Our customers weld the inner diaphragms of steel box columns by electroslag welding, with a consumable guide tube let down through a hole in the top plate. We need a four-wheel tractor that carries wire, wire feeder, tube and controls from hole to hole.

1. Rating: 1250 A. It melts at least 20 kg/h of 3 mm wire. Guide tubes are 10 mm outside with a 4 mm bore.
2. Wire comes in ISO 544 coils of 25 kg, 300 mm bore, up to 103 mm wide. One person changes the coil.
3. It runs straight along columns from 400 mm wide, so the tyres' outer edges stand at most 370 mm apart. The tube reaches at least 200 mm ahead of the front tyres. The plate is level to within 3 degrees.
4. Powered travel reaches 1.4 m/min while dragging its cables with 100 N. It holds still without power, and can also be pushed by hand.
5. With the wheels standing, the tube moves at least 150 mm across and 150 mm in height, set to 0.5 mm. It can be plumbed by at least 2.5 degrees both ways.
6. The welding source stands apart. It gives 42 V DC, at most 200 W, through a 14-pin plug, with current and voltage signals and a start contact. No welding current may pass a bearing or the frame.
7. One red button stops both motors and the source. Nothing restarts by itself.
8. At most 65 kg without wire. Two people can lift it, or a crane from one point with a full coil on.
9. Indoor use in flux dust, IP20.
10. 200 a year, at a middle price. We are a machining and sheet metal shop with two fitters, and no tool may cost more than two years of pieces can pay back.

# The design

## What the brief asks in newtons

- Full coil: 250 N. Tractor with coil: about 52 + 25 = 77 kg, or 755 N.
- Travel: rolling at 5% is 38 N, plus 40 N on a 3 degree slope and 100 N of cable drag. On 120 mm wheels that is 178 × 0.06 = 10.7 N m.
- Wire: 20 kg/h of 3 mm wire is 6.0 m/min.
- Lifting by hand: about 380 N on each handle.

## Getting the tube ahead of the wheels without tipping

A column stands on the chassis, 145 mm behind the front axle. A 38 mm arm crosses it, with the head in front and the coil behind. The tube is 439 mm along the arm, which puts it 234 mm ahead of the front tyres with the arm straight.

| Choice | Taken | Rejected | Why it loses |
|---|---|---|---|
| Coil | 292 mm behind the column | over the head | 250 N would hang 294 mm ahead of the front axle: 74 N m tipping forward. Behind, it balances the head |
| Movement across | 80 mm under the column and 100 mm at the head | one 150 mm slide at the head | with an 80 mm slider its frame is 230 mm long, all at the arm's end |
| Height | 74 mm on the column, spring-carried, and a 100 mm screw slide | a lifting screw alone on the column | 74 mm on a 2 mm thread is 37 turns under the whole arm |
| Travel drive | worm gearbox and dog clutch | spur gearbox | it can be pushed, but needs a brake to stand still |
| Chassis | sand casting | welded plate | bearing, motor, clutch and handle seats would all be separate pieces to weld before boring |

## Travel that holds, and lets go

The 60 W motor turns at 3,000 rpm. Through 360:1 and gears of 20 and 40 teeth the axle turns at 4.2 rpm, or 1.57 m/min. The gearbox's 12 N m becomes about 22 N m at the axle after losses, against 10.7 needed. At 22 N m the tooth force is 550 N on 16 mm of module 2, about 54 MPa in the pinion, so plain C45 will do.

The worm holds the tractor. For pushing, a lever draws a dog sleeve out of the gear. A 42 N spring pushes it back, and twelve roofed dogs find their gaps within 30 degrees.

If two wheels carry everything, each takes 378 N, 45 mm outside its bearing. That gives 17 N m, or 51 MPa in the 15 mm axle end. Sealed 6202 bearings fit there.

## A column that one person can raise

With a full coil the arm weighs an estimated 530 N. A coil spring of 3.3 N/mm carries it while the lock is open. The lower cup is a nut that moves 45 mm and adds up to 150 N as the coil's weight changes. The spring loses 74 × 3.3 = 240 N from bottom to top, so it balances at one height only. Above it the operator lifts the rest, and below it the arm must be held down. Unlocked, it can drop on a hand or, with the coil off, jump up with over 300 N from the bottom. A lifting screw beside the spring must hold it, at 37 turns for the full height.

A collar on the column stops the arm where the reel is 3.5 mm above the clutch's ball knob.

The arm has a 6 mm wall. The coil bends it with 250 × 226 = 57 N m at the clamp's edge, which is 14 MPa. The coil also sits 131 mm to one side and twists the arm with 33 N m. The control box hangs on the other side and takes some of this back. The M8 pinch bolt should hold 40 N m, still to be tested. Against 33 that is too little under a hanging coil, so an 8 mm spring pin goes down through the arm in its clamp on the column, and one in each clamp of reel and box. The 33 N m puts 870 N on each side of a pin. What its holes leave of the arm would bear the whole 57 N m at 20 MPa.

## Fine setting at the head

Two equal slides, each with two 12 mm rods and an M12 screw, move 1.75 mm a turn, so 0.5 mm is about 100 degrees of the handwheel. The threads lock themselves. A swivel tilts the head 45 degrees each way across the arm, and two thumb screws trim the tube clamp 3 degrees each way along it.

## Pushing the wire

A 54 mm track at 40 rpm gives 6.8 m/min, or 22 kg/h. A sprung plunger of 212 N acts through a lever of 41 to 28.5 mm and presses the wire with 305 N. Even at a friction of 0.5 the roll needs 305 × 0.5 × 0.027 = 4.1 N m, and the 100 W gear motor gives 14. A second sprung roller straightens the wire against two fixed ones.

## Keeping the current in the tube

The wire makes feeder and reel live. A laminate hanger parts the tube clamp from the feeder. A laminate sleeve and roll bush part the feeder from its motor, and a laminate disc parts the head from the slides. Acetal bushes part the reel from its spindle.

The brass clamp has 450 mm² at its screw holes, so 1250 A is 2.8 A/mm². The single 120 mm² cable is good for 550 A only.

## Pieces at 200 a year

| Pieces | Material | Process | What it asks of the shape |
|---|---|---|---|
| Chassis, wheels, cross clamp | aluminium A356 | sand casting, machined | 6 mm chassis walls, 1 degree draft, pads at the bores |
| Column socket | cast iron | cast, turned | plain flange |
| Axles, gears, slide rods | steel C45 | turned, hobbed | round stock |
| Column, arm | mild steel S235 | turned | tube |
| Screws, cups, studs | free-cutting steel | turned | no hardening |
| Slide bases and ends, feeder body, roll hub | aluminium 6061-T6 | milled | flat faces, few set-ups |
| Feed roll | 42CrMo4 | turned, milled, hardened | serrated rim |
| Tube clamp | brass C360 | milled | block and cap |
| Box shell and lid, bottom cover | steel DC01 | laser, brake | open corners, no welds |
| Handles | steel S355 | bent rod | one oblong socket takes up scatter |
| Insulators | phenolic laminate, acetal | milled, turned | plain shapes |
| Tyres | natural rubber | moulded, bonded | one simple mould |

Motors, bearings, sintered bushes, handwheels, clamping levers, meters, switches and connectors are bought.

## Leads that follow the hand movements

The welding cable is clipped under the arm. Between clip and lug it is 480 mm long, and they stand 466 mm apart at the extremes. The feed motor's lead shares the clip. The travel lead hangs in a loop behind the box, so the box can swivel. Nothing yet stops the arm's swing except these cables, so its stop must act before they pull tight.

## Building and servicing it

Handles, clutch, motor and axles go into the chassis from below and from the sides. Then come base slide, cover and wheels, followed by deck, column, spring and clamp. The arm is pushed in and pinned, and takes slides, swivel, feeder and tube clamp, then reel and box. For a new coil, four wing nuts free the outer flange while the reel stays on its spindle.

## Check against the brief

| Need | Verdict |
|---|---|
| 1250 A | missed as fitted: one cable carries 550 A. More cables need a longer lug bolt and a wider clip. Three must be fitted, at 417 A each; their heat and drag have to be tested |
| 20 kg/h | missed with one cable: the feeder gives 22 kg/h, but melting that takes the full 1250 A |
| 3 mm wire, 10 mm tube | met: the clamp's seat is 10 mm, the wire's way at least 4 mm |
| Coil | met: 104 mm between flanges, bars 2 mm clear of the bore |
| One-person coil change | to be tested |
| Tyres within 370 mm | met: 330 mm |
| Runs straight | missed: the axles are fixed and nothing steers. After 35 mm of drift a tyre is at the edge of a 400 mm column, so adjustable edge rollers must keep it from falling. How far they reach on wider columns, and where the chassis carries them, has to be worked out |
| 200 mm reach | met: 234 mm |
| 3 degree slope | missed, as nothing stops the arm's swing: an estimated 8 degrees with empty reel, arm swung 60 degrees and base slide out. The full 90 degrees, and a full coil out to the side, are not worked out. That sum must set a stop for the arm's swing, so that it cannot tip |
| 1.4 m/min, 100 N drag | 1.57 m/min and torque met. Grip isn't shown: with an empty reel, even half of 510 N on the driven rear wheels needs a friction of 140 / 255 = 0.55. Axle loads must be worked out, and ballast if they fall short; grip on dusty plate to be tested |
| Holds still, can be pushed | met with the clutch in: 12 N m at 8.3 rpm is 10 W of the motor's 60, so at least one worm is under half efficient and locks. Missed with it left out: the lever stays there, and 40 N of slope beats 38 N of rolling, so it must spring back when let go. Held out, its knob lies under the reel, so it must be worked from the rear handle. The linkage and its return spring have to be worked out |
| 150 mm across and in height | across met: 180 mm. In height missed: of the 174 mm only the slide's 100 can be set safely until a lifting screw holds the arm on the column. How that screw lets the arm swing has to be worked out |
| 0.5 mm setting | to be tested |
| 2.5 degrees of plumb | met: 45 and 3 degrees |
| 42 V, 200 W | met: while welding, with the wheels standing, the feed motor draws 3 A, or 126 W. Both motors at full load would take 4.8 A, or 202 W, before the electronics, and the feed motor alone 210 W at 5 A. So the controller runs only one at a time and limits the feed motor to 4 A, or 168 W. The electronics add about 13 W. A travel switch left on while the wire runs must go back to its centre before the wheels turn. The 14-pin inlet takes supply, signals and start contact |
| Insulation, stop circuit | to be tested on each tractor. The mushroom is meant to cut both motors and drop the run relay, and the source with it; a restart takes the start button, or the travel switch through its centre |
| 65 kg | to be weighed: estimated 52 to 55 kg, before the changes listed below and any ballast |
| Lifting | eye rated 340 kg. Rear handle 169 MPa, half of yield. How level it hangs is to be tested |
| IP20, flux dust | met by the box: vents 4 mm wide, under 12.5. Reel, feeder and clamp are bare and live: guards have to be worked out. Flux dust missed: it gets through the vents to the board and onto the open slide screws, so filters and wipers must be added |
| Middle price, tool costs | not costed: parts, fitters' hours, patterns and tyre mould must be priced before release, each tool against 400 tractors |

Two trade-offs remain. The feeder is pinched on its motor, so it tilts fore and aft only after the pinch bolt is loosened with a spanner. The pressure levers move only 2 degrees, so wire is threaded from above, with the pressure screws backed off.

The model below lacks these changes:

- needed before release: cables, edge rollers, swing stop, lifting screw, clutch lever, guards, dust filters and wipers

design.py (build123d, millimetres) builds the pieces and their assembly, and ends with product, the parts list, where each made piece names the folder of its shop programs. Its other words: bodies: what moves as one, the first standing still; joins: how the copies of a body hold; joints: a tree, each at 0 in the pose drawn; stops: copies that meet at the end of a range; couples: gears, screws, belts and cables; followers: pushed along until they touch; rolls: how it runs on the floor; springs: their two ends; cables: drawn only; order: each copy with the way it comes from, and how far; show: about six seconds of the product at work; along: threaded on before the wire is fixed; beside: lies by the product; digs: goes into the ground; carries: the load of its use; yearly: how many are made in a year; spec: the ratings, loads, sizes and flows of such a product; drives: what moves each axis; tools: tool points with their payload. Part 1 of 4:

FILE: design.py
"""Four-wheel tractor for consumable-guide electroslag welding, 1250 A class."""

import math

from build123d import *


# ---- Chassis and wheels. X runs along travel, Y across it
CHASSIS_L, CHASSIS_W, CHASSIS_Z = 472, 226, 12  # at the open underside
HUMP_TOP, HUMP_END, LOW_TOP = 154, -53, 104
WALL, DRAFT = 6, 1
PROFILE_R, EDGE_R, FOOT_R = 12, 10, 4
SIDE_SEAT = 111.5  # spot faces and bearing faces, from the middle
PAD_W, PAD_IN, PAD_Z, DECK_PAD_Z = 50, 96, 36, 93  # pads under the bearings and the deck
AXLE_X, AXLE_Z = 175, 60
AXLE_BEARING, AXLE_FLOAT = (15, 35, 11), 0.2  # 6202, and the room behind each outer ring
AXLE_D, AXLE_KEY, WHEEL_KEY_Y, AXLE_END = 20, (5, 20), 149, 177
WHEEL_WASHER = (10.5, 25, 4)  # DIN 7349
REAR_TURN, FRONT_TURN = -6, 10
TYRE_D, RIM_D, WHEEL_W, WHEEL_IN = 120, 86, 28, 137
RIM_BORE, HUB_D, HUB_L, WEB = 76, 28, 26, (14, 20)
WHEEL_HOLES, WHEEL_HOLE_D, WHEEL_HOLE_R = 6, 15, 26
HANDLE_D, HANDLE_W, HANDLE_Z, HANDLE_R = 10, 106, 58, 15
HANDLE_RISE, HANDLE_ANGLE, HANDLE_OUT, HANDLE_COLLAR = 46, 65, {"front": 34, "rear": 68}, (14, 2)
HANDLE_IN, HANDLE_SOCKET, HANDLE_RIB = 22, (10.2, 22.5), (18, 30)  # the legs' length in their sockets; width and depth of the ribs that hold them
HANDLE_SLOT = 12  # length of each handle's second socket, which takes up the bent rod's scatter in width
SHEET, SHEET_R = 1.21, 1.21
EDGE_BREAK = 0.3  # on the cut edges of sheet that is too large to tumble
COVER_Z, COVER_T, COVER_LIP, COVER_SCREW_X, COVER_SCREW_Z, COVER_CORNER = 10, 1.9, 14, 79, 21, 6
REBATE_WALL, REBATE_H = 4.5, 17  # milled for the cover's lips
GLAND_AT = (-100, 58)  # x and z of the travel motor's cable entry

# ---- Travel drive and clutch
MODULE, GEAR_TEETH, PINION_TEETH, BACKLASH, MESH_ANGLE = 2, 40, 20, 0.15, 66
CENTRES = MODULE * (GEAR_TEETH + PINION_TEETH) / 2
PINION_X = -AXLE_X + CENTRES * math.cos(math.radians(MESH_ANGLE))
PINION_Z = AXLE_Z + CENTRES * math.sin(math.radians(MESH_ANGLE))
PINION_TURN = MESH_ANGLE + 180 + 180 / PINION_TEETH
GEAR_Y, GEAR_W, GEAR_BUSH, PINION_HUB, MOTOR_SHAFT = 26, 16, (AXLE_D, 26, 20), 10, 12
DOGS, DOG_ANGLE, DOG_H, DOG_BORE, DOG_D, DOG_ROOF = 12, 14, 6, 32, 46, 1.5
SLEEVE_BORE, SLEEVE_L, SLEEVE_KEY, CLUTCH_TRAVEL = 22, 38, (6, 25), 8
SLEEVE_HEAD, SLEEVE_NECK, SLEEVE_FLANGE = 5, (34, 16.5), (78, 5)
SLEEVE_Y = GEAR_Y - DOG_H
CLUTCH_SPRING, CLUTCH_FITTED = (29, 1.8, 4, 60), 28  # outside, wire, coils, free length: 42 N with the clutch in, 53 N with it out
CRANK_R, CRANK_Z, CRANK_DISC, CRANK_PIN = 9, 102, (34, 12), (8, 60)
CRANK_ANGLE, CRANK_SWING = -8, 102  # the swing ends 20 degrees past centre, where the spring keeps the clutch out
CLUTCH_X, CLUTCH_Y = -207, SLEEVE_Y - SLEEVE_HEAD - SLEEVE_NECK[1] + 0.1 + CRANK_PIN[0] / 2 - CRANK_R * math.sin(math.radians(CRANK_ANGLE))
CLUTCH_SEAT, CLUTCH_HUB_Z, CLUTCH_ROD_Z, CLUTCH_LEVER, CLUTCH_ROD_L = 153, 156.1, 167, 251, 58
CLUTCH_SKIRT, STOP_PIN, STOP_PIN_R, CLUTCH_HUB_D = (48, 4), (6, 12), 18, 28
FLANGED_BUSH = (12, 18, 20, 24, 3)  # bore, outside, length, flange, flange thickness
MOTOR_SCREWS = [(x, y) for x in (-165, -105) for y in (52, 88)]
MOTOR_DOWELS, DOWEL_SLEEVE = MOTOR_SCREWS[::3], (7, 12, 4)  # outside, length, depth in the gearbox
GEARBOX_TOP = HUMP_TOP - WALL - 3  # on four spot-faced bosses
GEARBOX_X, GEARBOX_Y, GEARBOX_H, TRAVEL_MOTOR = (-178, -66), (46, 94), 67, (-96, 112, 58, 125)  # motor: x, z, diameter, length
TRAVEL_RPM, TRAVEL_RATIO, TRAVEL_NM = 3000, 360, 12

# ---- Base slide and column
COLUMN_X, BASE_TRAVEL = 30, 40
DECK_Z, DECK = 99, (155, 230, 9.53)
DECK_SCREWS = [(x, y) for x in (-55, 55) for y in (-85, 85)]
SADDLE_Z, SADDLE = 109.2, (158, 226, 7.94)
SADDLE_SCREWS = [(x, y) for x in (-12, 12) for y in (-20, 20)]
BASE_ROD_X, BASE_ROD_Z, BASE_ROD_D = 73, 58, 16
ROD_CAP_D, ROD_CAP_T, ROD_CAP_R = 34, 4, 12.5
CARRIAGE, NECK_W, SLOT_W = (178, 60, 32), 44, 58
BASE_BUSH, BASE_NUT, BASE_THREAD = (16, 22, 16), (24, 30), (16, 2)
SOCKET_Z = SADDLE_Z + SADDLE[2]
SOCKET_D, SOCKET_H, SOCKET_FLANGE, SOCKET_BOLT, SOCKET_PIN, SOCKET_PIN_Z = 64, 69.5, (130, 10.5), 37, (10, 60), 48
COLUMN_D, COLUMN_BORE, COLUMN_THREAD, COLUMN_COLLAR = 48, 30, (52, 3), (53, 64)
COLUMN_SPIGOT, SPIGOT_GROOVE, SPIGOT_THREAD = (43, 32), (37, 10), (42, 1.5)
CUP_D, LOWER_CUP_H, UPPER_CUP_H, CUP_TURN = 66, 12, 7, 15
SPRING_D, SPRING_WIRE, SPRING_COILS, SPRING_FREE = 65, 5, 9, 245
LIFT_DOWN, LIFT_UP = 14, 60  # at its foot the reel clears the clutch's ball
CAP_D, CAP_H, CAP_SCREW_Z, CAP_TURN, EYE_TURN = 51, 54, 14, 215, 68
KNOB_D, KNOB_HUB, KNOB_T, KNOB_LOBES, KNOB_BORE, KNOB_SET = 68, 26, 14, 12, 10, 10

# ---- Arm. Its sizes run from the column's axis: X along the arm, Y across it
SWING, ARM_Y, ARM_Z, ARM_D, ARM_WALL, ARM_ENDS = -12, -48, 419, 38, 6, (-318, 208)
ARM_GROUND = ARM_D - 0.1
CROSS_HUB_D, CROSS_HUB_Z, BARREL_D, BARREL_X = 64, (-90, 23), 52, (-66, 62)
CROSS_RIB, RIB_REACH, LOCK_AT, SLIT = (-22, 15), 54, (41, -35), 2
PINCH_AT, PINCH_LUG, TONGUE_X, CLIP_Z = (-3, -81), (26, 11, 19), (-20, 14), -72  # lug: width, and its height over and under the slit
WELDING_CABLE_D, LEAD_D, LEAD_ROOM = 24, 9, 0.4
CLIP_LOOP, CLIP_LEAD_ANGLE = (26, 16.5), 115  # the welding cable lies over and before the clip's seat, and the feed motor's lead beside it
TIE_X, TIE_ANGLE, TIE, TIE_HEAD = -120, -45, (4.8, 1.3), (5.6, 8, 7.9)  # the travel motor's lead is tied under the arm, behind the box
ROLL_X, ROLL_D, ROLL_L, ROLL_SLOT, ROLL_BOLT = 162, 54, 68, (20, 10), (37, 10)
POST_AT, POST_LUG, POST_SOCKET = (-36, 16), (49, -14, 7, 30), 16  # the guide rod's socket on the roll hub
POST_D, POST_R, POST_KNEE, POST_STEP, POST_TOP = 16, 20, 500, 69, 720
SLEEVE_D, SLEEVE_ENDS, SLEEVE_SCREW_Z, WIRE_EYE_Z, EYE_SHANK = 19, (688, 900), 700, 915, (17, 20)  # top
TAIL, TAIL_BOLT_Y, TAIL_DROP = (36, -44, 54, -30, 26), -32, 12  # width, y and z of its faces
TAIL_SPIGOT, TAIL_PIN, TAIL_PIN_IN = (20, 27), (8, 50), 14
REEL_X, BOX_PIVOT = -292, (-234, -245)
ARM_PINS = (45, REEL_X, BOX_PIVOT[0])  # pins through the arm, in the cross clamp and in each tail clamp

# ---- Head slides, two alike: X through the slide, Y across it, Z along it
SLIDE_W, SLIDE_L, SLIDE_BASE, SLIDE_END, SLIDE_H = 90, 180, 13, (35, 12), 37
SLIDE_AXIS, SLIDE_ROD_Y, SLIDE_ROD_D, SLIDE_ROD_SEAT, SLIDE_THREAD = 24, 33, 12, 3, (12, 1.75)
SLIDER_L, SLIDER_WAIST, SLIDE_NUT, SLIDE_BOLT, SLIDE_BUSH = 80, (24, 18), (17, 22), 13, (10, 14, 10)
SLIDE_TRAVEL = (SLIDE_L - SLIDER_L) / 2
THRUST_COLLAR, OIL_HOLE = (14, 5), 3
CROSS_SET, VERTICAL_SET = 17, 16
CROSS_X = ROLL_X + ROLL_L
VERTICAL_X, HEAD_Y, HEAD_Z = CROSS_X + SLIDE_H, ARM_Y - CROSS_SET, ARM_Z + VERTICAL_SET

# ---- Swivel and feeder
SWIVEL_X, SWIVEL_D, SWIVEL_T = VERTICAL_X + SLIDE_H, 90, (12, 16, 3, 9.53)  # base, ring, insulator, flange
SWIVEL_BOLT_R, TILT, SWIVEL_SPIGOT, SWIVEL_GROOVE = 34, 45, (20, 5), (13.8, 5.8)
BRACKET_X, BRACKET_T = SWIVEL_X + sum(SWIVEL_T), 12.7
WIRE_X, WIRE_Y, WIRE_D, WIRE_TIP, WIRE_TOP = 439, -107, 3, 100, 700
FEED_MODULE, FEED_TEETH, FEED_R, FEED_Z, ROLL_W, FEED_SHAFT = 0.8, 67, 27, 422, 12, 14
FEED_X = WIRE_X - WIRE_D / 2 - FEED_R
FEED_RPM, FEED_RATIO, FEED_NM = 3000, 75, 14
FEED_BOX, FEED_MOTOR, FEED_SCREW, NOSE_D = (72, 58), (70, 92), 29, 40
NOSE_SLEEVE, ROLL_BUSH = (44, 60, 3), (27, 36, 3)  # insulators: outside or hexagon, flange, flange thickness
FEEDER_BACK, FEEDER_FRONT, FEEDER_RIGHT, FEEDER_TOP = HEAD_Y - BRACKET_T / 2, -92, 476, 532
FEEDER_OUTLINE = [(406, FEEDER_TOP), (406, 462), (388, 447), (364, 447), (364, 396), (396, 396), (409, 384), (409, 345), (470, 345), (470, 388), (FEEDER_RIGHT, 398), (FEEDER_RIGHT, FEEDER_TOP)]
FEEDER_WINDOW, FEEDER_BOLT = (446.5, 482, 21, 48), (375, 447)
TOP_GUIDE, TOP_GUIDE_SCREWS = (46, 45, 2.28), [(WIRE_X + x, -82) for x in (-12, 12)]
BRACKET_OUTLINE = [(BRACKET_X, 391), (380, 385), (448, 385), (448, 465), (BRACKET_X, 477)]
ROLLER_D, ROLLER_R, ROLLER_BEARING, ROLLER_Z = 34, 16, (8, 22, 7), (506, 468)
ROLLER_OFFSET = ROLLER_R + WIRE_D / 2
LEVER_AXLE, LEVER_HEEL, LEVER_T, FORK_W, PIVOT_D = (-9.5, -28.5), (11, -41), 29.6, 14, 10
PIVOT_X, PIVOT_Z = WIRE_X + ROLLER_OFFSET - LEVER_AXLE[0], (514.5, FEED_Z - LEVER_AXLE[1])
PRESS_Z = [z + LEVER_HEEL[1] for z in PIVOT_Z]
PRESS_X, PRESS_L, PRESS_THREAD, PRESS_BORE = 484, 36, (16, 1.5), (11, 34)
PLUNGER_D, PLUNGER_HEAD, PLUNGER_BUSH, PLUNGER_OUT = 9, 2.5, 4, 2.5  # nose; lengths of its head, of the bush that keeps it in, and of its way to that bush
PRESS_SPRING, PRESS_SET = (10.5, 2, 7.5, 31), 1.5  # outside, wire, coils, free length: 305 N on the wire, 380 N screwed right in
PLUNGER_TIP, PLUNGER_END = PIVOT_X + LEVER_HEEL[0] - PRESS_X, PLUNGER_BUSH + PLUNGER_OUT + PLUNGER_HEAD
PRESS_FITTED = PRESS_BORE[1] - PLUNGER_END
LUG_X, LUG_H, LUG_SCREW_Y, LUG_SCREW_Z = (492, 505), 23, -82, 5.5

# ---- Hanger and tube clamp
HANGER_T, LINK_T, PLATE_T, YOKE_T, HANGER_SINK = 16, 12.7, 7.94, 19.05, 8.5
LINK_ROWS, LINK_TOP = (308, 333), 342
HANGER_SCREWS, LINK_SCREWS, HOLDER_SCREWS = [(419, 354), (460, 354)], [(x, z) for x in (446, 463) for z in LINK_ROWS], [(425, z) for z in LINK_ROWS]
HANGER_OUTLINE = [(409, 364), (409, 345), (417, 337, 5), (417, 298), (472, 298), (472, 364)]
TONGUE_Z, TRIM_X, TRIM_Y, TRIM_PIVOT, THUMB = (236, 252), 488, -75, (WIRE_X, 262), (30, 10, 53)
LINK_OUTLINE = [(417, LINK_TOP), (417, TONGUE_Z[0]), (493, TONGUE_Z[0]), (493, TONGUE_Z[1]), (472, TONGUE_Z[1]), (472, LINK_TOP)]
PLATE_X, PLATE_Z = (390, 504), (197, 290)
YOKE_OUTLINE = [(480, 201), (504, 201), (504, 287), (480, 287), (480, 273), (495, 273), (495, 215), (480, 215)]
YOKE_SCREWS = [(498, 208), (498, 280)]
PLATE_BACK = FEEDER_BACK - LINK_T
PLATE_FRONT = PLATE_BACK - PLATE_T
CLAMP_Z, CLAMP_H, CLAMP_X, CLAMP_CAP_X, CLAMP_CAP_T = 212, 37, (365, 466), 406, 13.5
CLAMP_SCREWS, CLAMP_MOUNTS, CABLE_BOLT_X, CLAMP_GAP = (414, 458), (398, 426), 377, 1
TUBE_D, TUBE_BORE, TUBE_COAT, TUBE_ENDS, TUBE_BARE, WIRE_PASS = 10, 4, 12, (1, 224), 34, 4.5
LINER_ENDS, FUNNEL_D = (232, 396), 8.5
HOLDER_X, HOLDER_FOOT, HOLDER_EYE, HOLDER_T = (419, 431, 448), (301, 340), (315, 326), (6, 32)
RING_AT, RING = (648, -15), (100, 30, 36)

# ---- Reel
REEL_D, REEL_Y, REEL_W, REEL_T, REEL_TURN = 420, 31.5, 104, 1.52, 39  # takes coils to ISO 544, 300 bore and up to 103 wide
REEL_FLAT, REEL_LIP, SPOKES, SPOKE_W, WINDOW_R = 186, 50, 4, 56, (70, 178)
COIL_BORE, COIL_D, COIL_W, TIE_SLOT = 300, 372, 90, (194, 18, 8)
BAR, BAR_R, BAR_LEAD, BAR_SCREW_Y, SPIDER = (30, 18), 138, (3, 12), 9, (80, 9.53)
REEL_HUB, REEL_SCREW_R, REEL_BUSH, SPINDLE_D = (64, 28), 25, (36, 5.5, 20), 20

# ---- Control box: X across the panel, Y into the box, Z up
BOX_W, BOX_H, BOX_D, BOX_Z, BOX_TURN, BOX_STANDOFF = 325, 236, 140, 408, 60, 32
PANEL_T, RETURN_W, LID_LIP, LID_EAVE, SHELL_TOP = 1.9, 18, 16, 10, 116.9
PANEL_SCREWS = [(x, z) for x in (-153.5, 153.5) for z in (-100, 100)]
LID_SCREW_Y, LID_SCREW_Z = (36, 122), 109
VENTS, VENT_PITCH, VENT_AT, VENT = 11, 8.5, (77, 64), (4, 40)
METERS, METER_W, METER_HOLE, METER_STUD = [(-102, 60), (-21, 60)], 60, 51, 24
LIT_BUTTONS, BUTTONS, STOP_AT = [(68, 56), (115, 56)], [(-19, -68), (42, -68)], (106, -68)
DIALS, TOGGLES = [(-101, -12), (-15, -12), (52, -12)], [(-121, -68), (-82, -68), (112, -12)]
TICKS, TICK_SPAN, TICK_R, TICK_W = 11, 300, (21, 27), 0.15
INLET_AT, INLET_HOLE, INLET_SCREW = (70, -44), 31, 17.5
FEED_PLUG_AT, TRAVEL_PLUG_AT, PLUG_HOLE = (62, 60), (130, -90), 19.2
ANGLE_T, ANGLE_W, ANGLE_H, ANGLE_R, STUB_D, STUB_FLAT = 4.76, 70, 62, 5, 25, 8
ANGLE_Z = ARM_Z - TAIL_DROP + STUB_FLAT - BOX_Z
ANGLE_SCREWS = [(x, ANGLE_Z + z) for x in (-24, 24) for z in (28, 52)]
BACKING, BACKING_Z = (150, 130, 6.35), 35
BOARD, BOARD_AT, BOARD_RISE = (250, 130, 2), (-10, -10), 16
BOARD_PLUGS = {"ammeter": (-95, 56), "voltmeter": (-77, 56), "sense": (-86, 32), "start": (-48, 56), "stop": (-32, 56), "mode": (-16, 56), "direction": (18, 56), "inch down": (35, 56), "inch up": (48, 56),
               "travel dial": (66, 56), "current dial": (82, 56), "source": (-117, 2), "voltage dial": (-105, 2), "supply": (-116, -38), "power": (-62, -54), "mushroom": (-36, -54),
               "feed motor": (116, -34), "travel motor": (116, 18)}
BOARD_HOLES = [(x, y) for x in (-120, 0, 120) for y in (-60, 60)]

# ---- Standard parts
PITCH = {3: 0.5, 4: 0.7, 5: 0.8, 6: 1, 8: 1.25, 10: 1.5, 12: 1.75, 16: 2}
CLEAR = {3: 3.4, 4: 4.5, 5: 5.5, 6: 6.6, 8: 9, 10: 11, 12: 13}
CAP_HEAD = {5: (8.5, 4), 6: (10, 5), 8: (13, 6)}  # diameter, key
COUNTERBORE = {5: (9.5, 5.5), 6: (11, 6.5)}
PAN_HEAD = {3: (5.6, 2.4), 4: (8, 3.1), 5: (9.5, 3.7)}
HEXAGON = {3: (5.5, 2, 2.4), 6: (10, 4, 5.2), 8: (13, 5.3, 6.8), 10: (16, 6.4, 8.4), 12: (18, 7.5, 10.8)}  # across flats, head, nut
WASHER = {5: (5.3, 10, 1), 6: (6.4, 12, 1.6), 8: (8.4, 16, 1.6), 12: (13, 24, 2.5)}
E_CLIP = (9, 18.5, 1.1)  # groove, outside, thickness
CLINCH = {4: (5.4, 7.9)}
KEYSEAT = {4: (2.5, 1.8), 5: (3, 2.3), 6: (3.5, 2.8)}  # DIN 6885 depths in shaft and hub
RUN = 0.05  # off the shaft in a running fit
BUSH_PRESS, NUT_PRESS = 0.04, 0.06  # on a sintered bush as sold, and on the base slide's bronze nut
SEAT = 0.01  # off a bearing's seat: K7 in aluminium, M7 in steel

WAYS = {"+X": (1, 0, 0), "-X": (-1, 0, 0), "+Y": (0, 1, 0), "-Y": (0, -1, 0), "+Z": (0, 0, 1), "-Z": (0, 0, -1)}
UP, DOWN = (Align.CENTER, Align.CENTER, Align.MIN), (Align.CENTER, Align.CENTER, Align.MAX)
CUT, BOTH = Mode.SUBTRACT, (-1, 1)
LEAN = math.tan(math.radians(DRAFT))


# ======== Features ========

def at(x=0, y=0, z=0, way="+Z", turn=0):
    """A place whose own Z points the given way."""
    return Location(Plane((x, y, z), x_dir=(0, 1, 0) if way[1] == "X" else (1, 0, 0), z_dir=WAYS[way])) * Rot(0, 0, turn)


def polar(r, angle):
    return r * math.cos(math.radians(angle)), r * math.sin(math.radians(angle))


def outline(points, plane=Plane.XY, radius=0):
    """A closed sketch through points; a third number rounds that corner, radius all the others."""
    with BuildSketch() as sketch:
        with BuildLine():
            Polyline(*[p[:2] for p in points], close=True)
        make_face()
        for p in points:
            if r := p[2] if len(p) > 2 else radius:
                fillet(sketch.vertices().sort_by_distance((p[0], p[1], 0))[0], r)
    face = sketch.face()
    return plane * (face if face.normal_at().Z > 0 else -face)


def section(steps, edge=0.5):
    """Half section of a turned piece from (diameter, z) corners, counter-clockwise; square outer corners get a chamfer."""
    points, corners = [], [Vector(d / 2, z) for d, z in steps]
    for a, b, c in zip(corners[-1:] + corners, corners, corners[1:] + corners[:1]):
        u, v = (b - a).normalized(), (c - b).normalized()
        size = min(edge, 0.4 * (b - a).length, 0.4 * (c - b).length)
        points += [b - u * size, b + v * size] if b.X and u.cross(v).Z > 0.99 and size > 0.15 else [b]
    return outline([(p.X, p.Y) for p in points], Plane.XZ)


def threaded_end(d, shoulder, tip, pitch=None):
    """Corners of a thread from its shoulder to its tip: relief, crest and chamfer."""
    pitch, way = pitch or PITCH[d], math.copysign(1, tip - shoulder)
    core, relief, lead = round(d - 1.4 * pitch, 1), shoulder + way * math.ceil(3.6 * pitch) / 2, round(0.7 * pitch, 1)
    return [(core, shoulder), (core, relief), (d, relief), (d, tip - way * lead), (d - 2 * lead, tip)][::int(way)]


def drill(places, d, depth, point=False, lead_in=0):
    with Locations(*places):
        Cylinder(d / 2, depth, align=DOWN, mode=CUT)
        if lead_in:
            Cone(d / 2, d / 2 + lead_in, lead_in, align=DOWN, mode=CUT)
        if point:
            with Locations((0, 0, -depth)):
                Cone(0, d / 2, 0.3 * d, align=DOWN, mode=CUT)


def tap_drill(d, pitch=None):
    return round(d - (pitch or PITCH[d]) + 0.01, 1)


def tap(places, d, depth):
    """A blind thread, drilled two pitches deeper."""
    drill(places, tap_drill(d), depth + 2 * PITCH[d], point=True)
    drill(places, d, depth)


def counterbore(places, d, depth):
    drill(places, CLEAR[d], depth)
    drill(places, *COUNTERBORE[d])


def countersink(places, d, depth):
    """For an ISO 10642 head."""
    drill(places, CLEAR[d], depth, lead_in=round(1.12 * d - CLEAR[d] / 2, 2))


def block(x, y, z, mode=Mode.ADD):
    with Locations(((x[0] + x[1]) / 2, (y[0] + y[1]) / 2, (z[0] + z[1]) / 2)):
        Box(abs(x[1] - x[0]), abs(y[1] - y[0]), abs(z[1] - z[0]), mode=mode)


def keyseat(d, z, width, length):
    """A sunk keyseat along a shaft, on its +X side."""
    with BuildSketch(Plane.YZ.offset(d / 2 - KEYSEAT[width][0])) as seat:
        with Locations((0, z)):
            SlotOverall(length, width, rotation=90)
    extrude(seat.sketch, width, mode=CUT)


def keyway(d, width, z):
    block((0, d / 2 + KEYSEAT[width][1]), (-width / 2, width / 2), z, CUT)


def teeth(module, count, backlash):
    """Involute outline, 20 degrees, with a tooth on +X."""
    pitch = module * count / 2
    base, tip, root = pitch * math.cos(math.radians(20)), pitch + module, pitch - 1.25 * module
    involute = lambda r: math.tan(math.acos(base / r)) - math.acos(base / r)
    half = lambda r: math.degrees((math.pi * module / 2 - backlash) / (2 * pitch) + involute(pitch) - involute(max(r, base)))
    radii = [max(root, base), (max(root, base) + tip) / 2, tip]
    with BuildSketch() as gear:
        with BuildLine():
            for k in range(count):
                a, step = 360 * k / count, 360 / count
                for side in BOTH:
                    ThreePointArc(*[polar(r, a + side * half(r)) for r in radii])
                    if root < base:
                        Line(polar(root, a + side * half(base)), polar(base, a + side * half(base)))
                ThreePointArc(*[polar(tip, a + side * half(tip)) for side in (-1, 0, 1)])
                ThreePointArc(polar(root, a + half(root)), polar(root, a + step / 2), polar(root, a + step - half(root)))
        make_face()
    return gear.sketch


def dogs(z, turn=0):
    """The claws of the clutch, standing on z. Their ends are roofed, so that they find the gaps."""
    with BuildPart() as claw:
        with BuildSketch(Plane.XY.offset(z)):
            Polygon((0, 0), *[polar(DOG_D, side * DOG_ANGLE / 2) for side in BOTH], align=None)
            Circle(DOG_D / 2, mode=Mode.INTERSECT)
            Circle(DOG_BORE / 2, mode=CUT)
        extrude(amount=DOG_H)
        chamfer(claw.edges().group_by(Axis.Z)[-1].filter_by(GeomType.LINE), DOG_ROOF)
    return [Rot(0, 0, turn + 360 * k / DOGS) * claw.part for k in range(DOGS)]


def folded(plane, legs, t=SHEET, r=SHEET_R):
    """Section of a sheet that leaves the plane's origin along its X and folds toward its Y: (angle, straight) for each leg."""
    with BuildSketch() as sheet:
        with BuildLine():
            place = Location()
            Line((0, 0), (0, t))
            for angle, straight in legs:
                turned = [place * Pos(0, r + t) * Rot(0, 0, a) * Pos(0, -r - t) for a in (0, angle / 2, angle)]
                place = turned[-1] * Pos(straight, 0)
                for side in (Pos(0, 0), Pos(0, t)):
                    ThreePointArc(*[(p * side).position for p in turned])
                    Line((turned[-1] * side).position, (place * side).position)
            Line(place.position, (place * Pos(0, t)).position)
        make_face()
    return plane * sheet.face()


def make_ring(bore, d, length, edge=0.3):
    """Any plain bush, spacer or tube, standing on z = 0."""
    with BuildPart() as ring:
        revolve(section([(bore, 0), (d, 0), (d, length), (bore, length)], edge), Axis.Z)
    return ring.part


def make_bent_rod(d, corners, radius):
    with BuildPart() as rod:
        with BuildLine() as path:
            FilletPolyline(*corners, radius=radius)
        with BuildSketch(Plane(corners[0], z_dir=Vector(corners[1]) - Vector(corners[0]))):
            Circle(d / 2)
        sweep(path=path.wire())
    return rod.part


# ======== Chassis and travel drive ========

def chassis_form(inset):
    """The casting's outside, or with inset the room in it."""
    x, y, low, top, foot = CHASSIS_L / 2 - inset, CHASSIS_W / 2 - inset, LOW_TOP - inset, HUMP_TOP - inset, CHASSIS_Z - inset
    lean, r = lambda z: LEAN * (z - CHASSIS_Z), PROFILE_R - inset
    with BuildPart() as form:
        extrude(outline([(lean(foot) - x, foot), (x - lean(foot), foot), (x - lean(low), low, r), (HUMP_END - inset, low, FOOT_R + inset),
                         (HUMP_END - inset - LEAN * (top - low), top, r), (lean(top) - x, top, r)], Plane.XZ), CHASSIS_W, both=True)
        extrude(outline([(lean(foot) - y, foot), (y - lean(foot), foot), (y - lean(top + 1), top + 1), (lean(top + 1) - y, top + 1)], Plane.YZ), CHASSIS_L, both=True, mode=Mode.INTERSECT)
        sides = [face for face in form.faces() if abs(face.normal_at().Y) > 0.99]
        fillet([edge for face in sides for edge in face.edges() if edge.center().Z > foot + 1], EDGE_R - inset)
    return form.part


def on_wall(way, along, z):
    """A place on the chassis's drafted wall, square to it."""
    out = Vector(WAYS[way])
    reach = (CHASSIS_L if way[1] == "X" else CHASSIS_W) / 2 - LEAN * (z - CHASSIS_Z)
    side = Vector(abs(out.Y), abs(out.X), 0)
    return Location(Plane(out * reach + side * along + Vector(0, 0, z), x_dir=Vector(0, 0, 1).cross(out), z_dir=out + Vector(0, 0, LEAN)))


def on_side(side, x, z, y=SIDE_SEAT, turn=0):
    return at(x, side * y, z, "+Y" if side > 0 else "-Y", side * turn)


COVER_HEAD_IN = LEAN * (COVER_SCREW_Z - 2 - CHASSIS_Z)
COVER_SCREWS = ([on_side(side, s * COVER_SCREW_X, COVER_SCREW_Z, CHASSIS_W / 2 - COVER_HEAD_IN) for side in BOTH for s in BOTH]
                + [at(s * (CHASSIS_L / 2 - COVER_HEAD_IN), 0, COVER_SCREW_Z, way) for s, way in zip(BOTH, ("-X", "+X"))])
HANDLE_FEET = [on_wall(way, s * HANDLE_W / 2, HANDLE_Z) for way in ("+X", "-X") for s in BOTH]
ROUND_FEET, SLOTTED_FEET = HANDLE_FEET[::2], HANDLE_FEET[1::2]
ROD_CAPS = [on_side(side, COLUMN_X + s * BASE_ROD_X, BASE_ROD_Z) * Rot(0, 0, 90 * side) for side in BOTH for s in BOTH]
ROD_CAP_SCREWS = [Pos(*polar(ROD_CAP_R, 120 * k)) for k in range(3)]


def chassis_room(stock=0):
    """The core; stock stays on the motor's bosses."""
    rib, reach = HANDLE_RIB[0] / 2, HUMP_TOP - HANDLE_Z
    with BuildPart() as room:
        add(chassis_form(WALL))
        with BuildSketch(Plane.XY.offset(HUMP_TOP)):  # bearing pads
            with GridLocations(2 * AXLE_X, 2 * PAD_IN + PAD_W, 2, 2):
                RectangleRounded(PAD_W, PAD_W, 8)
        extrude(amount=PAD_Z - HUMP_TOP, taper=DRAFT, mode=CUT)
        extrude(outline([(COLUMN_X + s * (DECK[0] / 2 + grow), z) for s, grow, z in ((-1, 0, DECK_PAD_Z), (1, 0, DECK_PAD_Z), (1, 12, LOW_TOP), (-1, 3, LOW_TOP))], Plane.XZ), CHASSIS_W, both=True, mode=CUT)
        with Locations((CLUTCH_X, CLUTCH_Y, HUMP_TOP)):  # boss for the clutch shaft
            Cone(13, 15, 14, align=DOWN, mode=CUT)
        with Locations(*[(x, y, HUMP_TOP) for x, y in MOTOR_SCREWS]):  # bosses for the travel motor
            Cone(6.5 - stock / 6, 8, HUMP_TOP - GEARBOX_TOP + stock, align=DOWN, mode=CUT)
        for foot in HANDLE_FEET:  # ribs for the handles' legs
            extrude(outline([(-rib, -rib - 1, rib - 2), (rib, -rib - 1, rib - 2), (rib + LEAN * reach, reach), (-rib - LEAN * reach, reach)], Plane(foot)), -HANDLE_RIB[1], mode=CUT)
    return room.part


def make_chassis():
    outside = SIDE_SEAT + 2
    with BuildPart() as chassis:
        add(chassis_form(0))
        add(chassis_room(), mode=CUT)
        block((COLUMN_X - DECK[0] / 2 - 0.5, COLUMN_X + DECK[0] / 2 + 0.5), (-CHASSIS_W, CHASSIS_W), (DECK_Z, HUMP_TOP), CUT)  # seat of the deck plate
        with BuildSketch(Plane.XY.offset(DECK_Z)):
            with Locations((COLUMN_X, 0)):
                RectangleRounded(SLOT_W, CARRIAGE[1] + 2 * BASE_TRAVEL + 4, 8)
        extrude(amount=DECK_PAD_Z - DECK_Z, mode=CUT)
        with BuildSketch(Plane.XY.offset(CHASSIS_Z)):
            RectangleRounded(CHASSIS_L - 2 * REBATE_WALL, CHASSIS_W - 2 * REBATE_WALL, EDGE_R - REBATE_WALL)
        extrude(amount=REBATE_H, mode=CUT)
        drill([at(COLUMN_X + x, y, DECK_Z) for x, y in DECK_SCREWS], 5, DECK_Z - DECK_PAD_Z)
        drill([at(x, y, HUMP_TOP) for x, y in MOTOR_SCREWS], CLEAR[5], HUMP_TOP - GEARBOX_TOP)
        drill([at(x, y, HUMP_TOP) for x, y in MOTOR_DOWELS], DOWEL_SLEEVE[0], HUMP_TOP - GEARBOX_TOP)
        drill([at(CLUTCH_X, CLUTCH_Y, HUMP_TOP)], FLANGED_BUSH[3] + 2, HUMP_TOP - CLUTCH_SEAT)
        drill([at(CLUTCH_X, CLUTCH_Y, CLUTCH_SEAT)], FLANGED_BUSH[1], 15, lead_in=0.5)
        drill([at(CLUTCH_X + STOP_PIN_R, CLUTCH_Y, HUMP_TOP)], STOP_PIN[0], WALL)
        seats = [on_side(side, s * AXLE_X, AXLE_Z, outside) for side in BOTH for s in BOTH]
        drill(seats, AXLE_BEARING[1] + 5, 2)
        drill([seat * Pos(0, 0, -2) for seat in seats], AXLE_BEARING[1] - SEAT, AXLE_BEARING[2] + AXLE_FLOAT, lead_in=0.5)
        drill(seats, 30.5, outside - PAD_IN)
        drill([cap * Pos(0, 0, 2) for cap in ROD_CAPS], ROD_CAP_D + 1, 2)
        drill(ROD_CAPS, BASE_ROD_D, WALL, lead_in=0.5)
        drill([cap * screw for cap in ROD_CAPS for screw in ROD_CAP_SCREWS], 3, WALL)
        drill([on_side(side, COLUMN_X, BASE_ROD_Z, outside) for side in BOTH] + [on_side(1, *GLAND_AT, outside)], FLANGED_BUSH[3] + 2, 2)
        drill([on_side(side, COLUMN_X, BASE_ROD_Z) for side in BOTH], FLANGED_BUSH[1], WALL, lead_in=0.5)
        drill([on_side(1, *GLAND_AT)], 16, WALL)
        drill([p * Pos(0, 0, 1) for p in COVER_SCREWS], CLEAR[4], WALL + 2)
        drill(ROUND_FEET, *HANDLE_SOCKET, point=True)
        with BuildSketch(*[Plane(foot) for foot in SLOTTED_FEET]):
            SlotOverall(HANDLE_SLOT, HANDLE_SOCKET[0])
        extrude(amount=-HANDLE_SOCKET[1], mode=CUT)
        drill(HANDLE_FEET, CLEAR[6], HANDLE_RIB[1])
    return chassis.part


COVER_FLAT = [size / 2 - REBATE_WALL - 2 * COVER_T for size in (CHASSIS_L, CHASSIS_W)]


def make_bottom_cover():
    """A tray whose lips spring into the chassis's rebate."""
    x, y = COVER_FLAT
    with BuildPart() as cover:
        extrude(outline([(s * a, t * b) for s, t, way in ((1, 1, 1), (-1, 1, -1), (-1, -1, 1), (1, -1, -1)) for a, b in [(x, y - COVER_CORNER), (x - COVER_CORNER, y)][::way]], Plane.XY.offset(COVER_Z)), COVER_T)
        for way, reach, half in (("+X", x, y), ("-X", x, y), ("+Y", y, x), ("-Y", y, x)):
            out = Vector(WAYS[way])
            plane = Plane(out * reach + Vector(0, 0, COVER_Z), x_dir=out, z_dir=out.cross(Vector(0, 0, 1)))
            extrude(folded(plane, [(90, COVER_LIP)], COVER_T, COVER_T), half - COVER_CORNER, both=True)
        drill(COVER_SCREWS, CLINCH[4][0], REBATE_WALL + COVER_T)
    return cover.part


def handle_corners(end):
    out, (reach, rise) = HANDLE_OUT[end], polar(HANDLE_RISE, HANDLE_ANGLE)
    half = [(HANDLE_W / 2, 0, -HANDLE_IN), (HANDLE_W / 2, 0, out), (HANDLE_W / 2, rise, out + reach)]
    return half + [(-x, y, z) for x, y, z in half[::-1]]


def make_handle(end):
    """Its legs stand in a round and an oblong socket of the chassis, which take the bending; the screws only draw their collars against the wall."""
    with BuildPart() as handle:
        add(make_bent_rod(HANDLE_D, handle_corners(end), HANDLE_R))
        tap([at(s * HANDLE_W / 2, 0, -HANDLE_IN, "-Z") for s in BOTH], 6, 9)
    return handle.part


def make_front_handle():
    return make_handle("front")


def make_rear_handle():
    return make_handle("rear")


def make_handle_collar():
    return make_ring(HANDLE_D + 0.1, *HANDLE_COLLAR)


def axle(middle):
    """Both ends take a 6202 on a k5 seat, a keyed wheel and an M10 nut."""
    d, shoulder, hub_end = AXLE_BEARING[0], SIDE_SEAT - AXLE_BEARING[2], WHEEL_IN + HUB_L - 2
    end = [(AXLE_D - RUN, shoulder), (d + 0.01, shoulder), (d + 0.01, SIDE_SEAT), (d - 0.03, SIDE_SEAT + 1), (d - 0.03, hub_end), *threaded_end(10, hub_end, AXLE_END), (0, AXLE_END)]
    with BuildPart() as shaft:
        revolve(section([(d, -z) for d, z in end[::-1]] + middle + end), Axis.Z)
        for side in BOTH:
            keyseat(d, side * WHEEL_KEY_Y, *AXLE_KEY)
    return shaft.part


def make_front_axle():
    return axle([])


SLEEVE_STOP, SPRING_SEAT = (SLEEVE_Y - SLEEVE_L - back for back in (CLUTCH_TRAVEL, CLUTCH_FITTED))
SLEEVE_KEY_Y = (SLEEVE_STOP + SLEEVE_Y) / 2 + 1


def make_rear_axle():
    """With the seat of the clutch spring, and the stop and feather key of the dog sleeve."""
    d, seat, stop = SLEEVE_BORE - RUN, CLUTCH_SPRING[0], SLEEVE_BORE + 3
    with BuildPart() as shaft:
        add(axle([(AXLE_D - RUN, SPRING_SEAT - 5), (seat, SPRING_SEAT - 5), (seat, SPRING_SEAT), (stop, SPRING_SEAT), (stop, SLEEVE_STOP), (d, SLEEVE_STOP), (d, GEAR_Y - 0.1), (AXLE_D - RUN, GEAR_Y - 0.1)]))
        keyseat(SLEEVE_BORE, SLEEVE_KEY_Y, *SLEEVE_KEY)
    return shaft.part


def wheel_section(stock=0):
    """Rim, web and hub, with the pattern's draft in the recesses."""
    bore, (back, front) = AXLE_BEARING[0], WEB
    return section([(0 if stock else bore, -stock), (HUB_D - 2, -stock), (HUB_D, back - 2), (HUB_D + 4, back), (RIM_BORE - 4, back), (RIM_BORE, back - 2), (RIM_BORE + 2, -stock),
                    (RIM_D + stock, -stock), *([(RIM_D + 2 * stock, (back + front) / 2)] if stock else []), (RIM_D + stock, WHEEL_W + stock), (RIM_BORE + 2, WHEEL_W + stock), (RIM_BORE, front + 2), (RIM_BORE - 4, front),
                    (HUB_D + 4, front), (HUB_D, front + 2), (HUB_D - 2, HUB_L + stock), (0 if stock else bore, HUB_L + stock)])


WHEEL_HOLE_PLACES = [at(*polar(WHEEL_HOLE_R, 360 * (k + 0.5) / WHEEL_HOLES), WEB[1]) for k in range(WHEEL_HOLES)]


def make_wheel():
    with BuildPart() as wheel:
        revolve(wheel_section(), Axis.Z)
        drill(WHEEL_HOLE_PLACES, WHEEL_HOLE_D, WEB[1] - WEB[0])
        keyway(AXLE_BEARING[0], AXLE_KEY[0], (0, HUB_L))
    return wheel.part


def make_tyre():
    r, middle = TYRE_D / 2, WHEEL_W / 2
    with BuildPart() as tyre:
        revolve(outline([(RIM_D / 2, 0), (r, 0, 4), (r, middle - 3), (r - 2, middle), (r, middle + 3), (r, WHEEL_W, 4), (RIM_D / 2, WHEEL_W)], Plane.XZ), Axis.Z)
    return tyre.part


def make_wheel_spacer():
    return make_ring(AXLE_BEARING[0] + 0.1, 21, WHEEL_IN - SIDE_SEAT)


def make_axle_gear():
    """Runs loose on its bush until the dogs catch."""
    with BuildPart() as gear:
        extrude(teeth(MODULE, GEAR_TEETH, BACKLASH), GEAR_W)
        add(dogs(GEAR_W))
        drill([at(way="-Z")], GEAR_BUSH[1], GEAR_W, lead_in=0.5)
    return gear.part


def make_pinion():
    with BuildPart() as pinion:
        extrude(teeth(MODULE, PINION_TEETH, BACKLASH), GEAR_W)
        Cylinder(14, GEAR_W + PINION_HUB, align=UP)
        drill([at(way="-Z")], MOTOR_SHAFT, GEAR_W + PINION_HUB, lead_in=0.5)
        keyway(MOTOR_SHAFT, 4, (0, GEAR_W + PINION_HUB))
        drill([at(-14, 0, GEAR_W + PINION_HUB / 2, "-X")], 5, 10)
    return pinion.part


def make_dog_sleeve():
    """The spring pushes it in as soon as the dogs meet their gaps; the crank pin only pushes it out, by the flange."""
    (neck, length), (flange, t) = SLEEVE_NECK, SLEEVE_FLANGE
    face = -SLEEVE_HEAD - length
    with BuildPart() as sleeve:
        revolve(section([(SLEEVE_BORE, -SLEEVE_L), (neck, -SLEEVE_L), (neck, face - t), (flange, face - t), (flange, face), (neck, face), (neck, -SLEEVE_HEAD), (DOG_D + 2, -SLEEVE_HEAD), (DOG_D + 2, 0), (SLEEVE_BORE, 0)], 0.4), Axis.Z)
        add(dogs(0, 180 / DOGS))
        keyway(SLEEVE_BORE, SLEEVE_KEY[0], (-SLEEVE_L, 0))
    return sleeve.part


def make_clutch_spring():
    return make_ring(CLUTCH_SPRING[0] - 2 * CLUTCH_SPRING[1], CLUTCH_SPRING[0], CLUTCH_FITTED, 0)


def make_set_collar():
    with BuildPart() as collar:
        add(make_ring(AXLE_D, 30, 10))
        drill([at(15, 0, 5, "+X")], 5, 8)
    return collar.part


def make_clutch_shaft():
    """Its crank disc carries the pin that shifts the dog sleeve."""
    (bore, _, length, _, flange), (disc, t) = FLANGED_BUSH, CRANK_DISC
    shoulder, top = CLUTCH_SEAT + flange - length - CRANK_Z, CLUTCH_ROD_Z + 7 - CRANK_Z
    with BuildPart() as shaft:
        revolve(section([(0, 0), (disc, 0), (disc, t), (16, t), (16, shoulder), (bore - RUN, shoulder), (bore - RUN, top), (0, top)]), Axis.Z)
        drill([at(CRANK_R, way="-Z")], CRANK_PIN[0], t + 1, point=True)
        drill([Rot(0, 0, CLUTCH_LEVER) * at(bore / 2, 0, CLUTCH_ROD_Z - CRANK_Z, "+X")], 9, 1.5)  # flat for the lever rod's tip
    return shaft.part


def make_clutch_hub():
    """The slot in its skirt ends the lever's swing on a pin."""
    (skirt, t), height, bore = CLUTCH_SKIRT, CLUTCH_ROD_Z + 7 - CLUTCH_HUB_Z, FLANGED_BUSH[0]
    middle, reach = CRANK_SWING / 2 - CRANK_ANGLE - CLUTCH_LEVER, CRANK_SWING / 2 - math.degrees(0.2 / STOP_PIN_R)
    with BuildPart() as hub:
        revolve(section([(bore, 0), (skirt, 0), (skirt, t), (CLUTCH_HUB_D, t), (CLUTCH_HUB_D, height), (bore, height)]), Axis.Z)
        drill([at(CLUTCH_HUB_D / 2, 0, CLUTCH_ROD_Z - CLUTCH_HUB_Z, "+X")], 8, 12)
        with BuildSketch():
            SlotArc(Edge.make_three_point_arc(*[polar(STOP_PIN_R, middle + s * reach) for s in (-1, 0, 1)]), STOP_PIN[0] + 0.4)
        extrude(amount=t, mode=CUT)
    return hub.part


def make_clutch_rod():
    with BuildPart() as rod:
        revolve(section([(0, 0), (6.2, 0), (8, 0.9), (8, CLUTCH_ROD_L - 0.9), (6.2, CLUTCH_ROD_L), (0, CLUTCH_ROD_L)]), Axis.Z)
    return rod.part


def make_travel_motor():
    """Permanent-magnet motor on a two-stage worm gearbox, drawn where it hangs."""
    top, (x, z, d, length) = GEARBOX_TOP, TRAVEL_MOTOR
    with BuildPart() as motor:
        block(GEARBOX_X, GEARBOX_Y, (top - GEARBOX_H, top))
        fillet(motor.edges().filter_by(Axis.Y), 6)
        with Locations(at(x, GEARBOX_Y[0], z, "-Y")):
            Cylinder(d / 2, length - 18, align=UP)
            Cylinder(d / 2 - 3, length, align=UP)
        drill([at(PINION_X, GEARBOX_Y[0], PINION_Z, "-Y")], MOTOR_SHAFT + 0.1, 30)
        drill([at(*p, top) for p in MOTOR_SCREWS], 5, 18)
        drill([at(*p, top) for p in MOTOR_DOWELS], DOWEL_SLEEVE[0], DOWEL_SLEEVE[2])
    return motor.part


def make_dowel_sleeve():
    """Locates the gearbox round one of its screws."""
    return make_ring(5.3, DOWEL_SLEEVE[0] - 0.03, DOWEL_SLEEVE[1])


def make_travel_output():
    with BuildPart() as shaft:  # with its key
        revolve(section([(0, -31), (MOTOR_SHAFT, -31), (MOTOR_SHAFT, GEAR_W + PINION_HUB), (0, GEAR_W + PINION_HUB)]), Axis.Z)
        block((0, MOTOR_SHAFT / 2 + 1.5), (-2, 2), (2, GEAR_W + 6))
    return shaft.part


# ======== Base slide and column ========

def make_base_rod():
    with BuildPart() as rod:
        revolve(section([(0, -SIDE_SEAT), (BASE_ROD_D - RUN, -SIDE_SEAT), (BASE_ROD_D - RUN, SIDE_SEAT), (0, SIDE_SEAT)]), Axis.Z)
        tap([at(z=SIDE_SEAT), at(z=-SIDE_SEAT, way="-Z")], 5, 10)
    return rod.part


def make_rod_cap():
    with BuildPart() as cap:
        add(make_ring(CLEAR[5], ROD_CAP_D, ROD_CAP_T))
        drill([Pos(0, 0, ROD_CAP_T) * p for p in ROD_CAP_SCREWS], CLEAR[3], ROD_CAP_T)
    return cap.part


def knob_flat(z):
    """Flat for a knob's set screw."""
    block((KNOB_BORE / 2 - 1, KNOB_BORE), (-KNOB_BORE, KNOB_BORE), (z - 4, z + 4), CUT)


BASE_SHOULDER = SIDE_SEAT + FLANGED_BUSH[4] - FLANGED_BUSH[2] - 0.3
BASE_KNOB_Y = SIDE_SEAT + FLANGED_BUSH[4] + 0.1


def make_base_screw():
    """Its thrust goes through the knob and a clip onto the flanges of the two bushes."""
    d, journal, end, far = BASE_THREAD[0], FLANGED_BUSH[0] - RUN, BASE_KNOB_Y + 22, BASE_KNOB_Y + 5
    with BuildPart() as screw:
        revolve(section([(0, -far), (journal, -far), (journal, -BASE_SHOULDER), (d - 2, -BASE_SHOULDER), (d, 1 - BASE_SHOULDER), (d, BASE_SHOULDER - 1), (d - 2, BASE_SHOULDER),
                         (journal, BASE_SHOULDER), (journal, BASE_KNOB_Y), (KNOB_BORE - 0.03, BASE_KNOB_Y), (KNOB_BORE - 0.03, end), (0, end)]), Axis.Z)
        with Locations(at(z=-BASE_KNOB_Y, way="-Z")):  # groove to DIN 6799
            add(make_ring(E_CLIP[0], d, E_CLIP[2] + 0.05, 0), mode=CUT)
        knob_flat(BASE_KNOB_Y + KNOB_SET)
    return screw.part

def make_base_nut():
    return make_ring(BASE_THREAD[0], BASE_NUT[0] + NUT_PRESS, BASE_NUT[1], 0.5)


def make_base_carriage():
    """Rides on the two rods; its neck rises through the deck."""
    (length, width, height), top = CARRIAGE, SADDLE_Z - BASE_ROD_Z
    with BuildPart() as carriage:
        Box(length, width, height)
        block((-NECK_W / 2, NECK_W / 2), (-width / 2, width / 2), (0, top))
        fillet([e for e in carriage.edges().filter_by(Axis.Y) if abs(e.center().X) < NECK_W and abs(e.center().Z - height / 2) < 0.1], 8)
        drill([on_side(side, s * BASE_ROD_X, 0, width / 2) for side in BOTH for s in BOTH], BASE_BUSH[1], width, lead_in=0.5)
        drill([at(0, -width / 2, 0, "-Y")], 18, width)
        drill([at(0, -width / 2, 0, "-Y")], *BASE_NUT, lead_in=0.5)
        tap([at(x, y, top) for x, y in SADDLE_SCREWS], 6, 14)
    return carriage.part


def make_deck_plate():
    with BuildPart() as deck:
        with BuildSketch():
            RectangleRounded(*DECK[:2], 2)
            RectangleRounded(SLOT_W, CARRIAGE[1] + 2 * BASE_TRAVEL, 6, mode=CUT)  # its ends stop the carriage
        extrude(amount=DECK[2])
        countersink([at(x, y, DECK[2]) for x, y in DECK_SCREWS], 5, DECK[2])
    return deck.part


SOCKET_BOLTS = [(x * SOCKET_BOLT, y * SOCKET_BOLT) for x in BOTH for y in BOTH]


def make_saddle_plate():
    with BuildPart() as saddle:
        with BuildSketch():
            RectangleRounded(*SADDLE[:2], 2)
        extrude(amount=SADDLE[2])
        countersink([at(x, y, SADDLE[2]) for x, y in SADDLE_SCREWS], 6, SADDLE[2])
        drill([at(x, y, SADDLE[2]) for x, y in SOCKET_BOLTS], 8, SADDLE[2])
    return saddle.part


def make_column_socket():
    d, t = SOCKET_FLANGE
    with BuildPart() as socket:
        revolve(section([(COLUMN_D, 0), (d, 0), (d, t), (SOCKET_D + 4, t), (SOCKET_D, t + 2), (SOCKET_D, SOCKET_H), (COLUMN_D, SOCKET_H)], 1), Axis.Z)
        drill([at(x, y, t) for x, y in SOCKET_BOLTS], CLEAR[8], t)
        drill([at(-SOCKET_D / 2, 0, SOCKET_PIN_Z, "-X")], SOCKET_PIN[0], SOCKET_D)
    return socket.part


SPRING_Z, SPRING_TOP = SOCKET_Z + SOCKET_H + LOWER_CUP_H, ARM_Z + CROSS_HUB_Z[0] - UPPER_CUP_H
CAP_Z = ARM_Z + CROSS_HUB_Z[1] + LIFT_UP
COLLAR_Z = SPRING_TOP - LIFT_DOWN - COLUMN_COLLAR[1]
GROOVE_ENDS = [CAP_SCREW_Z + s * SPIGOT_GROOVE[1] / 2 for s in BOTH]


def make_column():
    """Pinned through in its socket and threaded into its cap, so that the eye lifts the whole tractor. The collar stops the arm above it and the lower cup below, and keeps the spring from going solid."""
    (thread_d, pitch), (collar, t), (spigot, length), groove, top_d = COLUMN_THREAD, COLUMN_COLLAR, COLUMN_SPIGOT, SPIGOT_GROOVE[0], SPIGOT_THREAD[0]
    step, neck, d = COLLAR_Z - SOCKET_Z, CAP_Z - SOCKET_Z, COLUMN_D - RUN
    low, high, top = (neck + z for z in (*GROOVE_ENDS, length))
    with BuildPart() as column:
        revolve(section([(COLUMN_BORE, 0), (d - 1, 0), (d, 0.5), (d, SOCKET_H + 1), *threaded_end(thread_d, step, SOCKET_H + 1, pitch)[1:], (collar, step), (collar, step + t), (d, step + t), (d, neck),
                         (spigot - 0.1, neck), (spigot - 0.1, low), (groove, low), (groove, high), (top_d, high), (top_d, top - 1), (top_d - 2, top), (COLUMN_BORE, top)], 0), Axis.Z)
        drill([at(-COLUMN_D / 2, 0, SOCKET_PIN_Z, "-X")], SOCKET_PIN[0], COLUMN_D)
    return column.part


def make_lower_cup():
    """A nut on the column: screwed up, it adds 10 N a turn and 150 N in all to the spring, for the coil's weight. Holes for a pin spanner DIN 1810 B."""
    bore = COLUMN_THREAD[0]
    with BuildPart() as cup:
        revolve(section([(bore, 0), (CUP_D - 3, 0), (CUP_D - 3, 4), (CUP_D, 4), (CUP_D, LOWER_CUP_H), (bore, LOWER_CUP_H)]), Axis.Z)
        drill([at(s * CUP_D / 2, 0, 8, way) for s, way in zip(BOTH, ("-X", "+X"))], 5, 4, point=True)
    return cup.part


def make_upper_cup():
    return make_ring(COLUMN_D + 0.1, CUP_D, UPPER_CUP_H)


def make_lift_spring():
    """3.3 N/mm; it carries the arm while the column lock is open: 400 N with the lower cup right down, 550 N with it right up for a full coil. Closed and ground ends."""
    length, end, steps = SPRING_TOP - SPRING_Z, SPRING_WIRE + 0.4, 12
    rise = lambda turns: end * turns + (length - end * (SPRING_COILS + 2)) * min(max(turns - 1, 0), SPRING_COILS) / SPRING_COILS
    with BuildPart() as spring:
        with BuildLine():
            coil = Spline(*[(*polar((SPRING_D - SPRING_WIRE) / 2, 360 * k / steps), rise(k / steps)) for k in range(1, steps * (SPRING_COILS + 2))])
        with BuildSketch(Plane(coil @ 0, z_dir=coil % 0)):
            Circle(SPRING_WIRE / 2)
        sweep(path=coil, is_frenet=True)
        Box(SPRING_D, SPRING_D, length, align=UP, mode=Mode.INTERSECT)
    return spring.part


def make_column_cap():
    """Screwed onto the column. The tip of its screw locks it, in the groove under the thread."""
    (spigot, length), (thread_d, pitch), start = COLUMN_SPIGOT, SPIGOT_THREAD, GROOVE_ENDS[1] - 0.5
    core, end = tap_drill(thread_d, pitch), length + 2.5
    with BuildPart() as cap:
        revolve(section([(spigot, 0), (CAP_D, 0), (CAP_D, CAP_H - 2), (CAP_D - 4, CAP_H), (0, CAP_H), (0, end + 2.5), (core, end + 2.5), (core, end), (thread_d, end), (thread_d, start), (spigot, start - 0.5)], 0.3), Axis.Z)
        drill([at(z=CAP_H)], 12, CAP_H)
        drill([at(CAP_D / 2, 0, CAP_SCREW_Z, "+X")], 6, 8)
    return cap.part


# ======== Arm ========

def cross_clamp_casting(stock=0):
    """Hub, barrel, rib and lug, drafted from the barrel's middle plane."""
    with BuildPart() as casting:
        for end in CROSS_HUB_Z:
            with BuildSketch():
                Circle(CROSS_HUB_D / 2 + 1)
                with Locations((sum(CROSS_RIB) / 2, RIB_REACH / 2)):
                    RectangleRounded(CROSS_RIB[1] - CROSS_RIB[0], RIB_REACH, 4)
            extrude(amount=end + math.copysign(stock, end), taper=DRAFT)
        with Locations(at(BARREL_X[0] - stock, ARM_Y, 0, "+X")):
            Cylinder(BARREL_D / 2, BARREL_X[1] - BARREL_X[0] + 2 * stock, align=UP)
        for height in (PINCH_LUG[1], -PINCH_LUG[2]):
            with BuildSketch():
                with Locations((PINCH_AT[0], PINCH_AT[1] + 6)):
                    RectangleRounded(PINCH_LUG[0], 32, 6)
            extrude(amount=height, taper=3 * DRAFT)
    return casting.part


LOCK_SEAT, CLIP_SEAT = CROSS_RIB[1] - 1.5, CROSS_HUB_D / 2 - 1.5


def make_cross_clamp():
    low, high = CROSS_HUB_Z
    with BuildPart() as clamp:
        add(cross_clamp_casting())
        drill([at(z=high), at(z=low, way="-Z")], COLUMN_D, high - low, lead_in=0.5)
        drill([at(BARREL_X[1], ARM_Y, 0, "+X"), at(BARREL_X[0], ARM_Y, 0, "-X")], ARM_D, BARREL_X[1] - BARREL_X[0], lead_in=0.5)
        drill([at(ARM_PINS[0], ARM_Y, BARREL_D / 2 + 1)], TAIL_PIN[0], BARREL_D + 2)
        drill([at(LOCK_SEAT + 3, *LOCK_AT, "+X")], 18, 3)  # column lock
        drill([at(LOCK_SEAT, *LOCK_AT, "+X")], CLEAR[10], LOCK_SEAT)
        drill([at(0, *LOCK_AT, "+X")], 10, -CROSS_RIB[0])
        drill([at(*PINCH_AT, PINCH_LUG[1])], CLEAR[8], PINCH_LUG[1])
        drill([at(*PINCH_AT)], 8, PINCH_LUG[2])
        drill([at(0, -CLIP_SEAT - 3, CLIP_Z, "-Y")], 22, 3)  # seat of the cable clip
        drill([at(0, -CLIP_SEAT, CLIP_Z, "-Y")], 5, 9)
        block((-SLIT / 2, SLIT / 2), (0, RIB_REACH), (low, high), CUT)
        block(BARREL_X, (ARM_Y, ARM_Y - BARREL_D), (-SLIT / 2, SLIT / 2), CUT)
        for x in TONGUE_X:
            block((x - SLIT / 2, x + SLIT / 2), (ARM_Y - 4, ARM_Y - BARREL_D), (-BARREL_D, BARREL_D), CUT)
    return clamp.part


ROLL_STOP_X = ROLL_X + ROLL_SLOT[0] + ROLL_SLOT[1] / 2


def make_arm():
    with BuildPart() as arm:
        with Locations((0, 0, ARM_ENDS[0])):
            add(make_ring(ARM_D - 2 * ARM_WALL, ARM_GROUND, ARM_ENDS[1] - ARM_ENDS[0], 0))
        drill([at(ARM_D / 2, 0, ROLL_STOP_X, "+X")], 6, 2 * ARM_WALL)  # stop screw of the roll hub
        drill([at(0, ARM_D / 2, x, "+Y") for x in ARM_PINS], TAIL_PIN[0], ARM_D)
    return arm.part


def make_arm_plug():
    shank = ARM_D - 2 * ARM_WALL + 0.5
    with BuildPart() as plug:
        revolve(section([(0, -4), (32, -4), (32, 0), (shank, 0), (shank, 14), (shank - 5, 14), (shank - 5, 0), (0, 0)], 1), Axis.Z)
    return plug.part


SLIDE_BOLTS = [(x * SLIDE_BOLT, y * SLIDE_BOLT) for x in BOTH for y in BOTH]
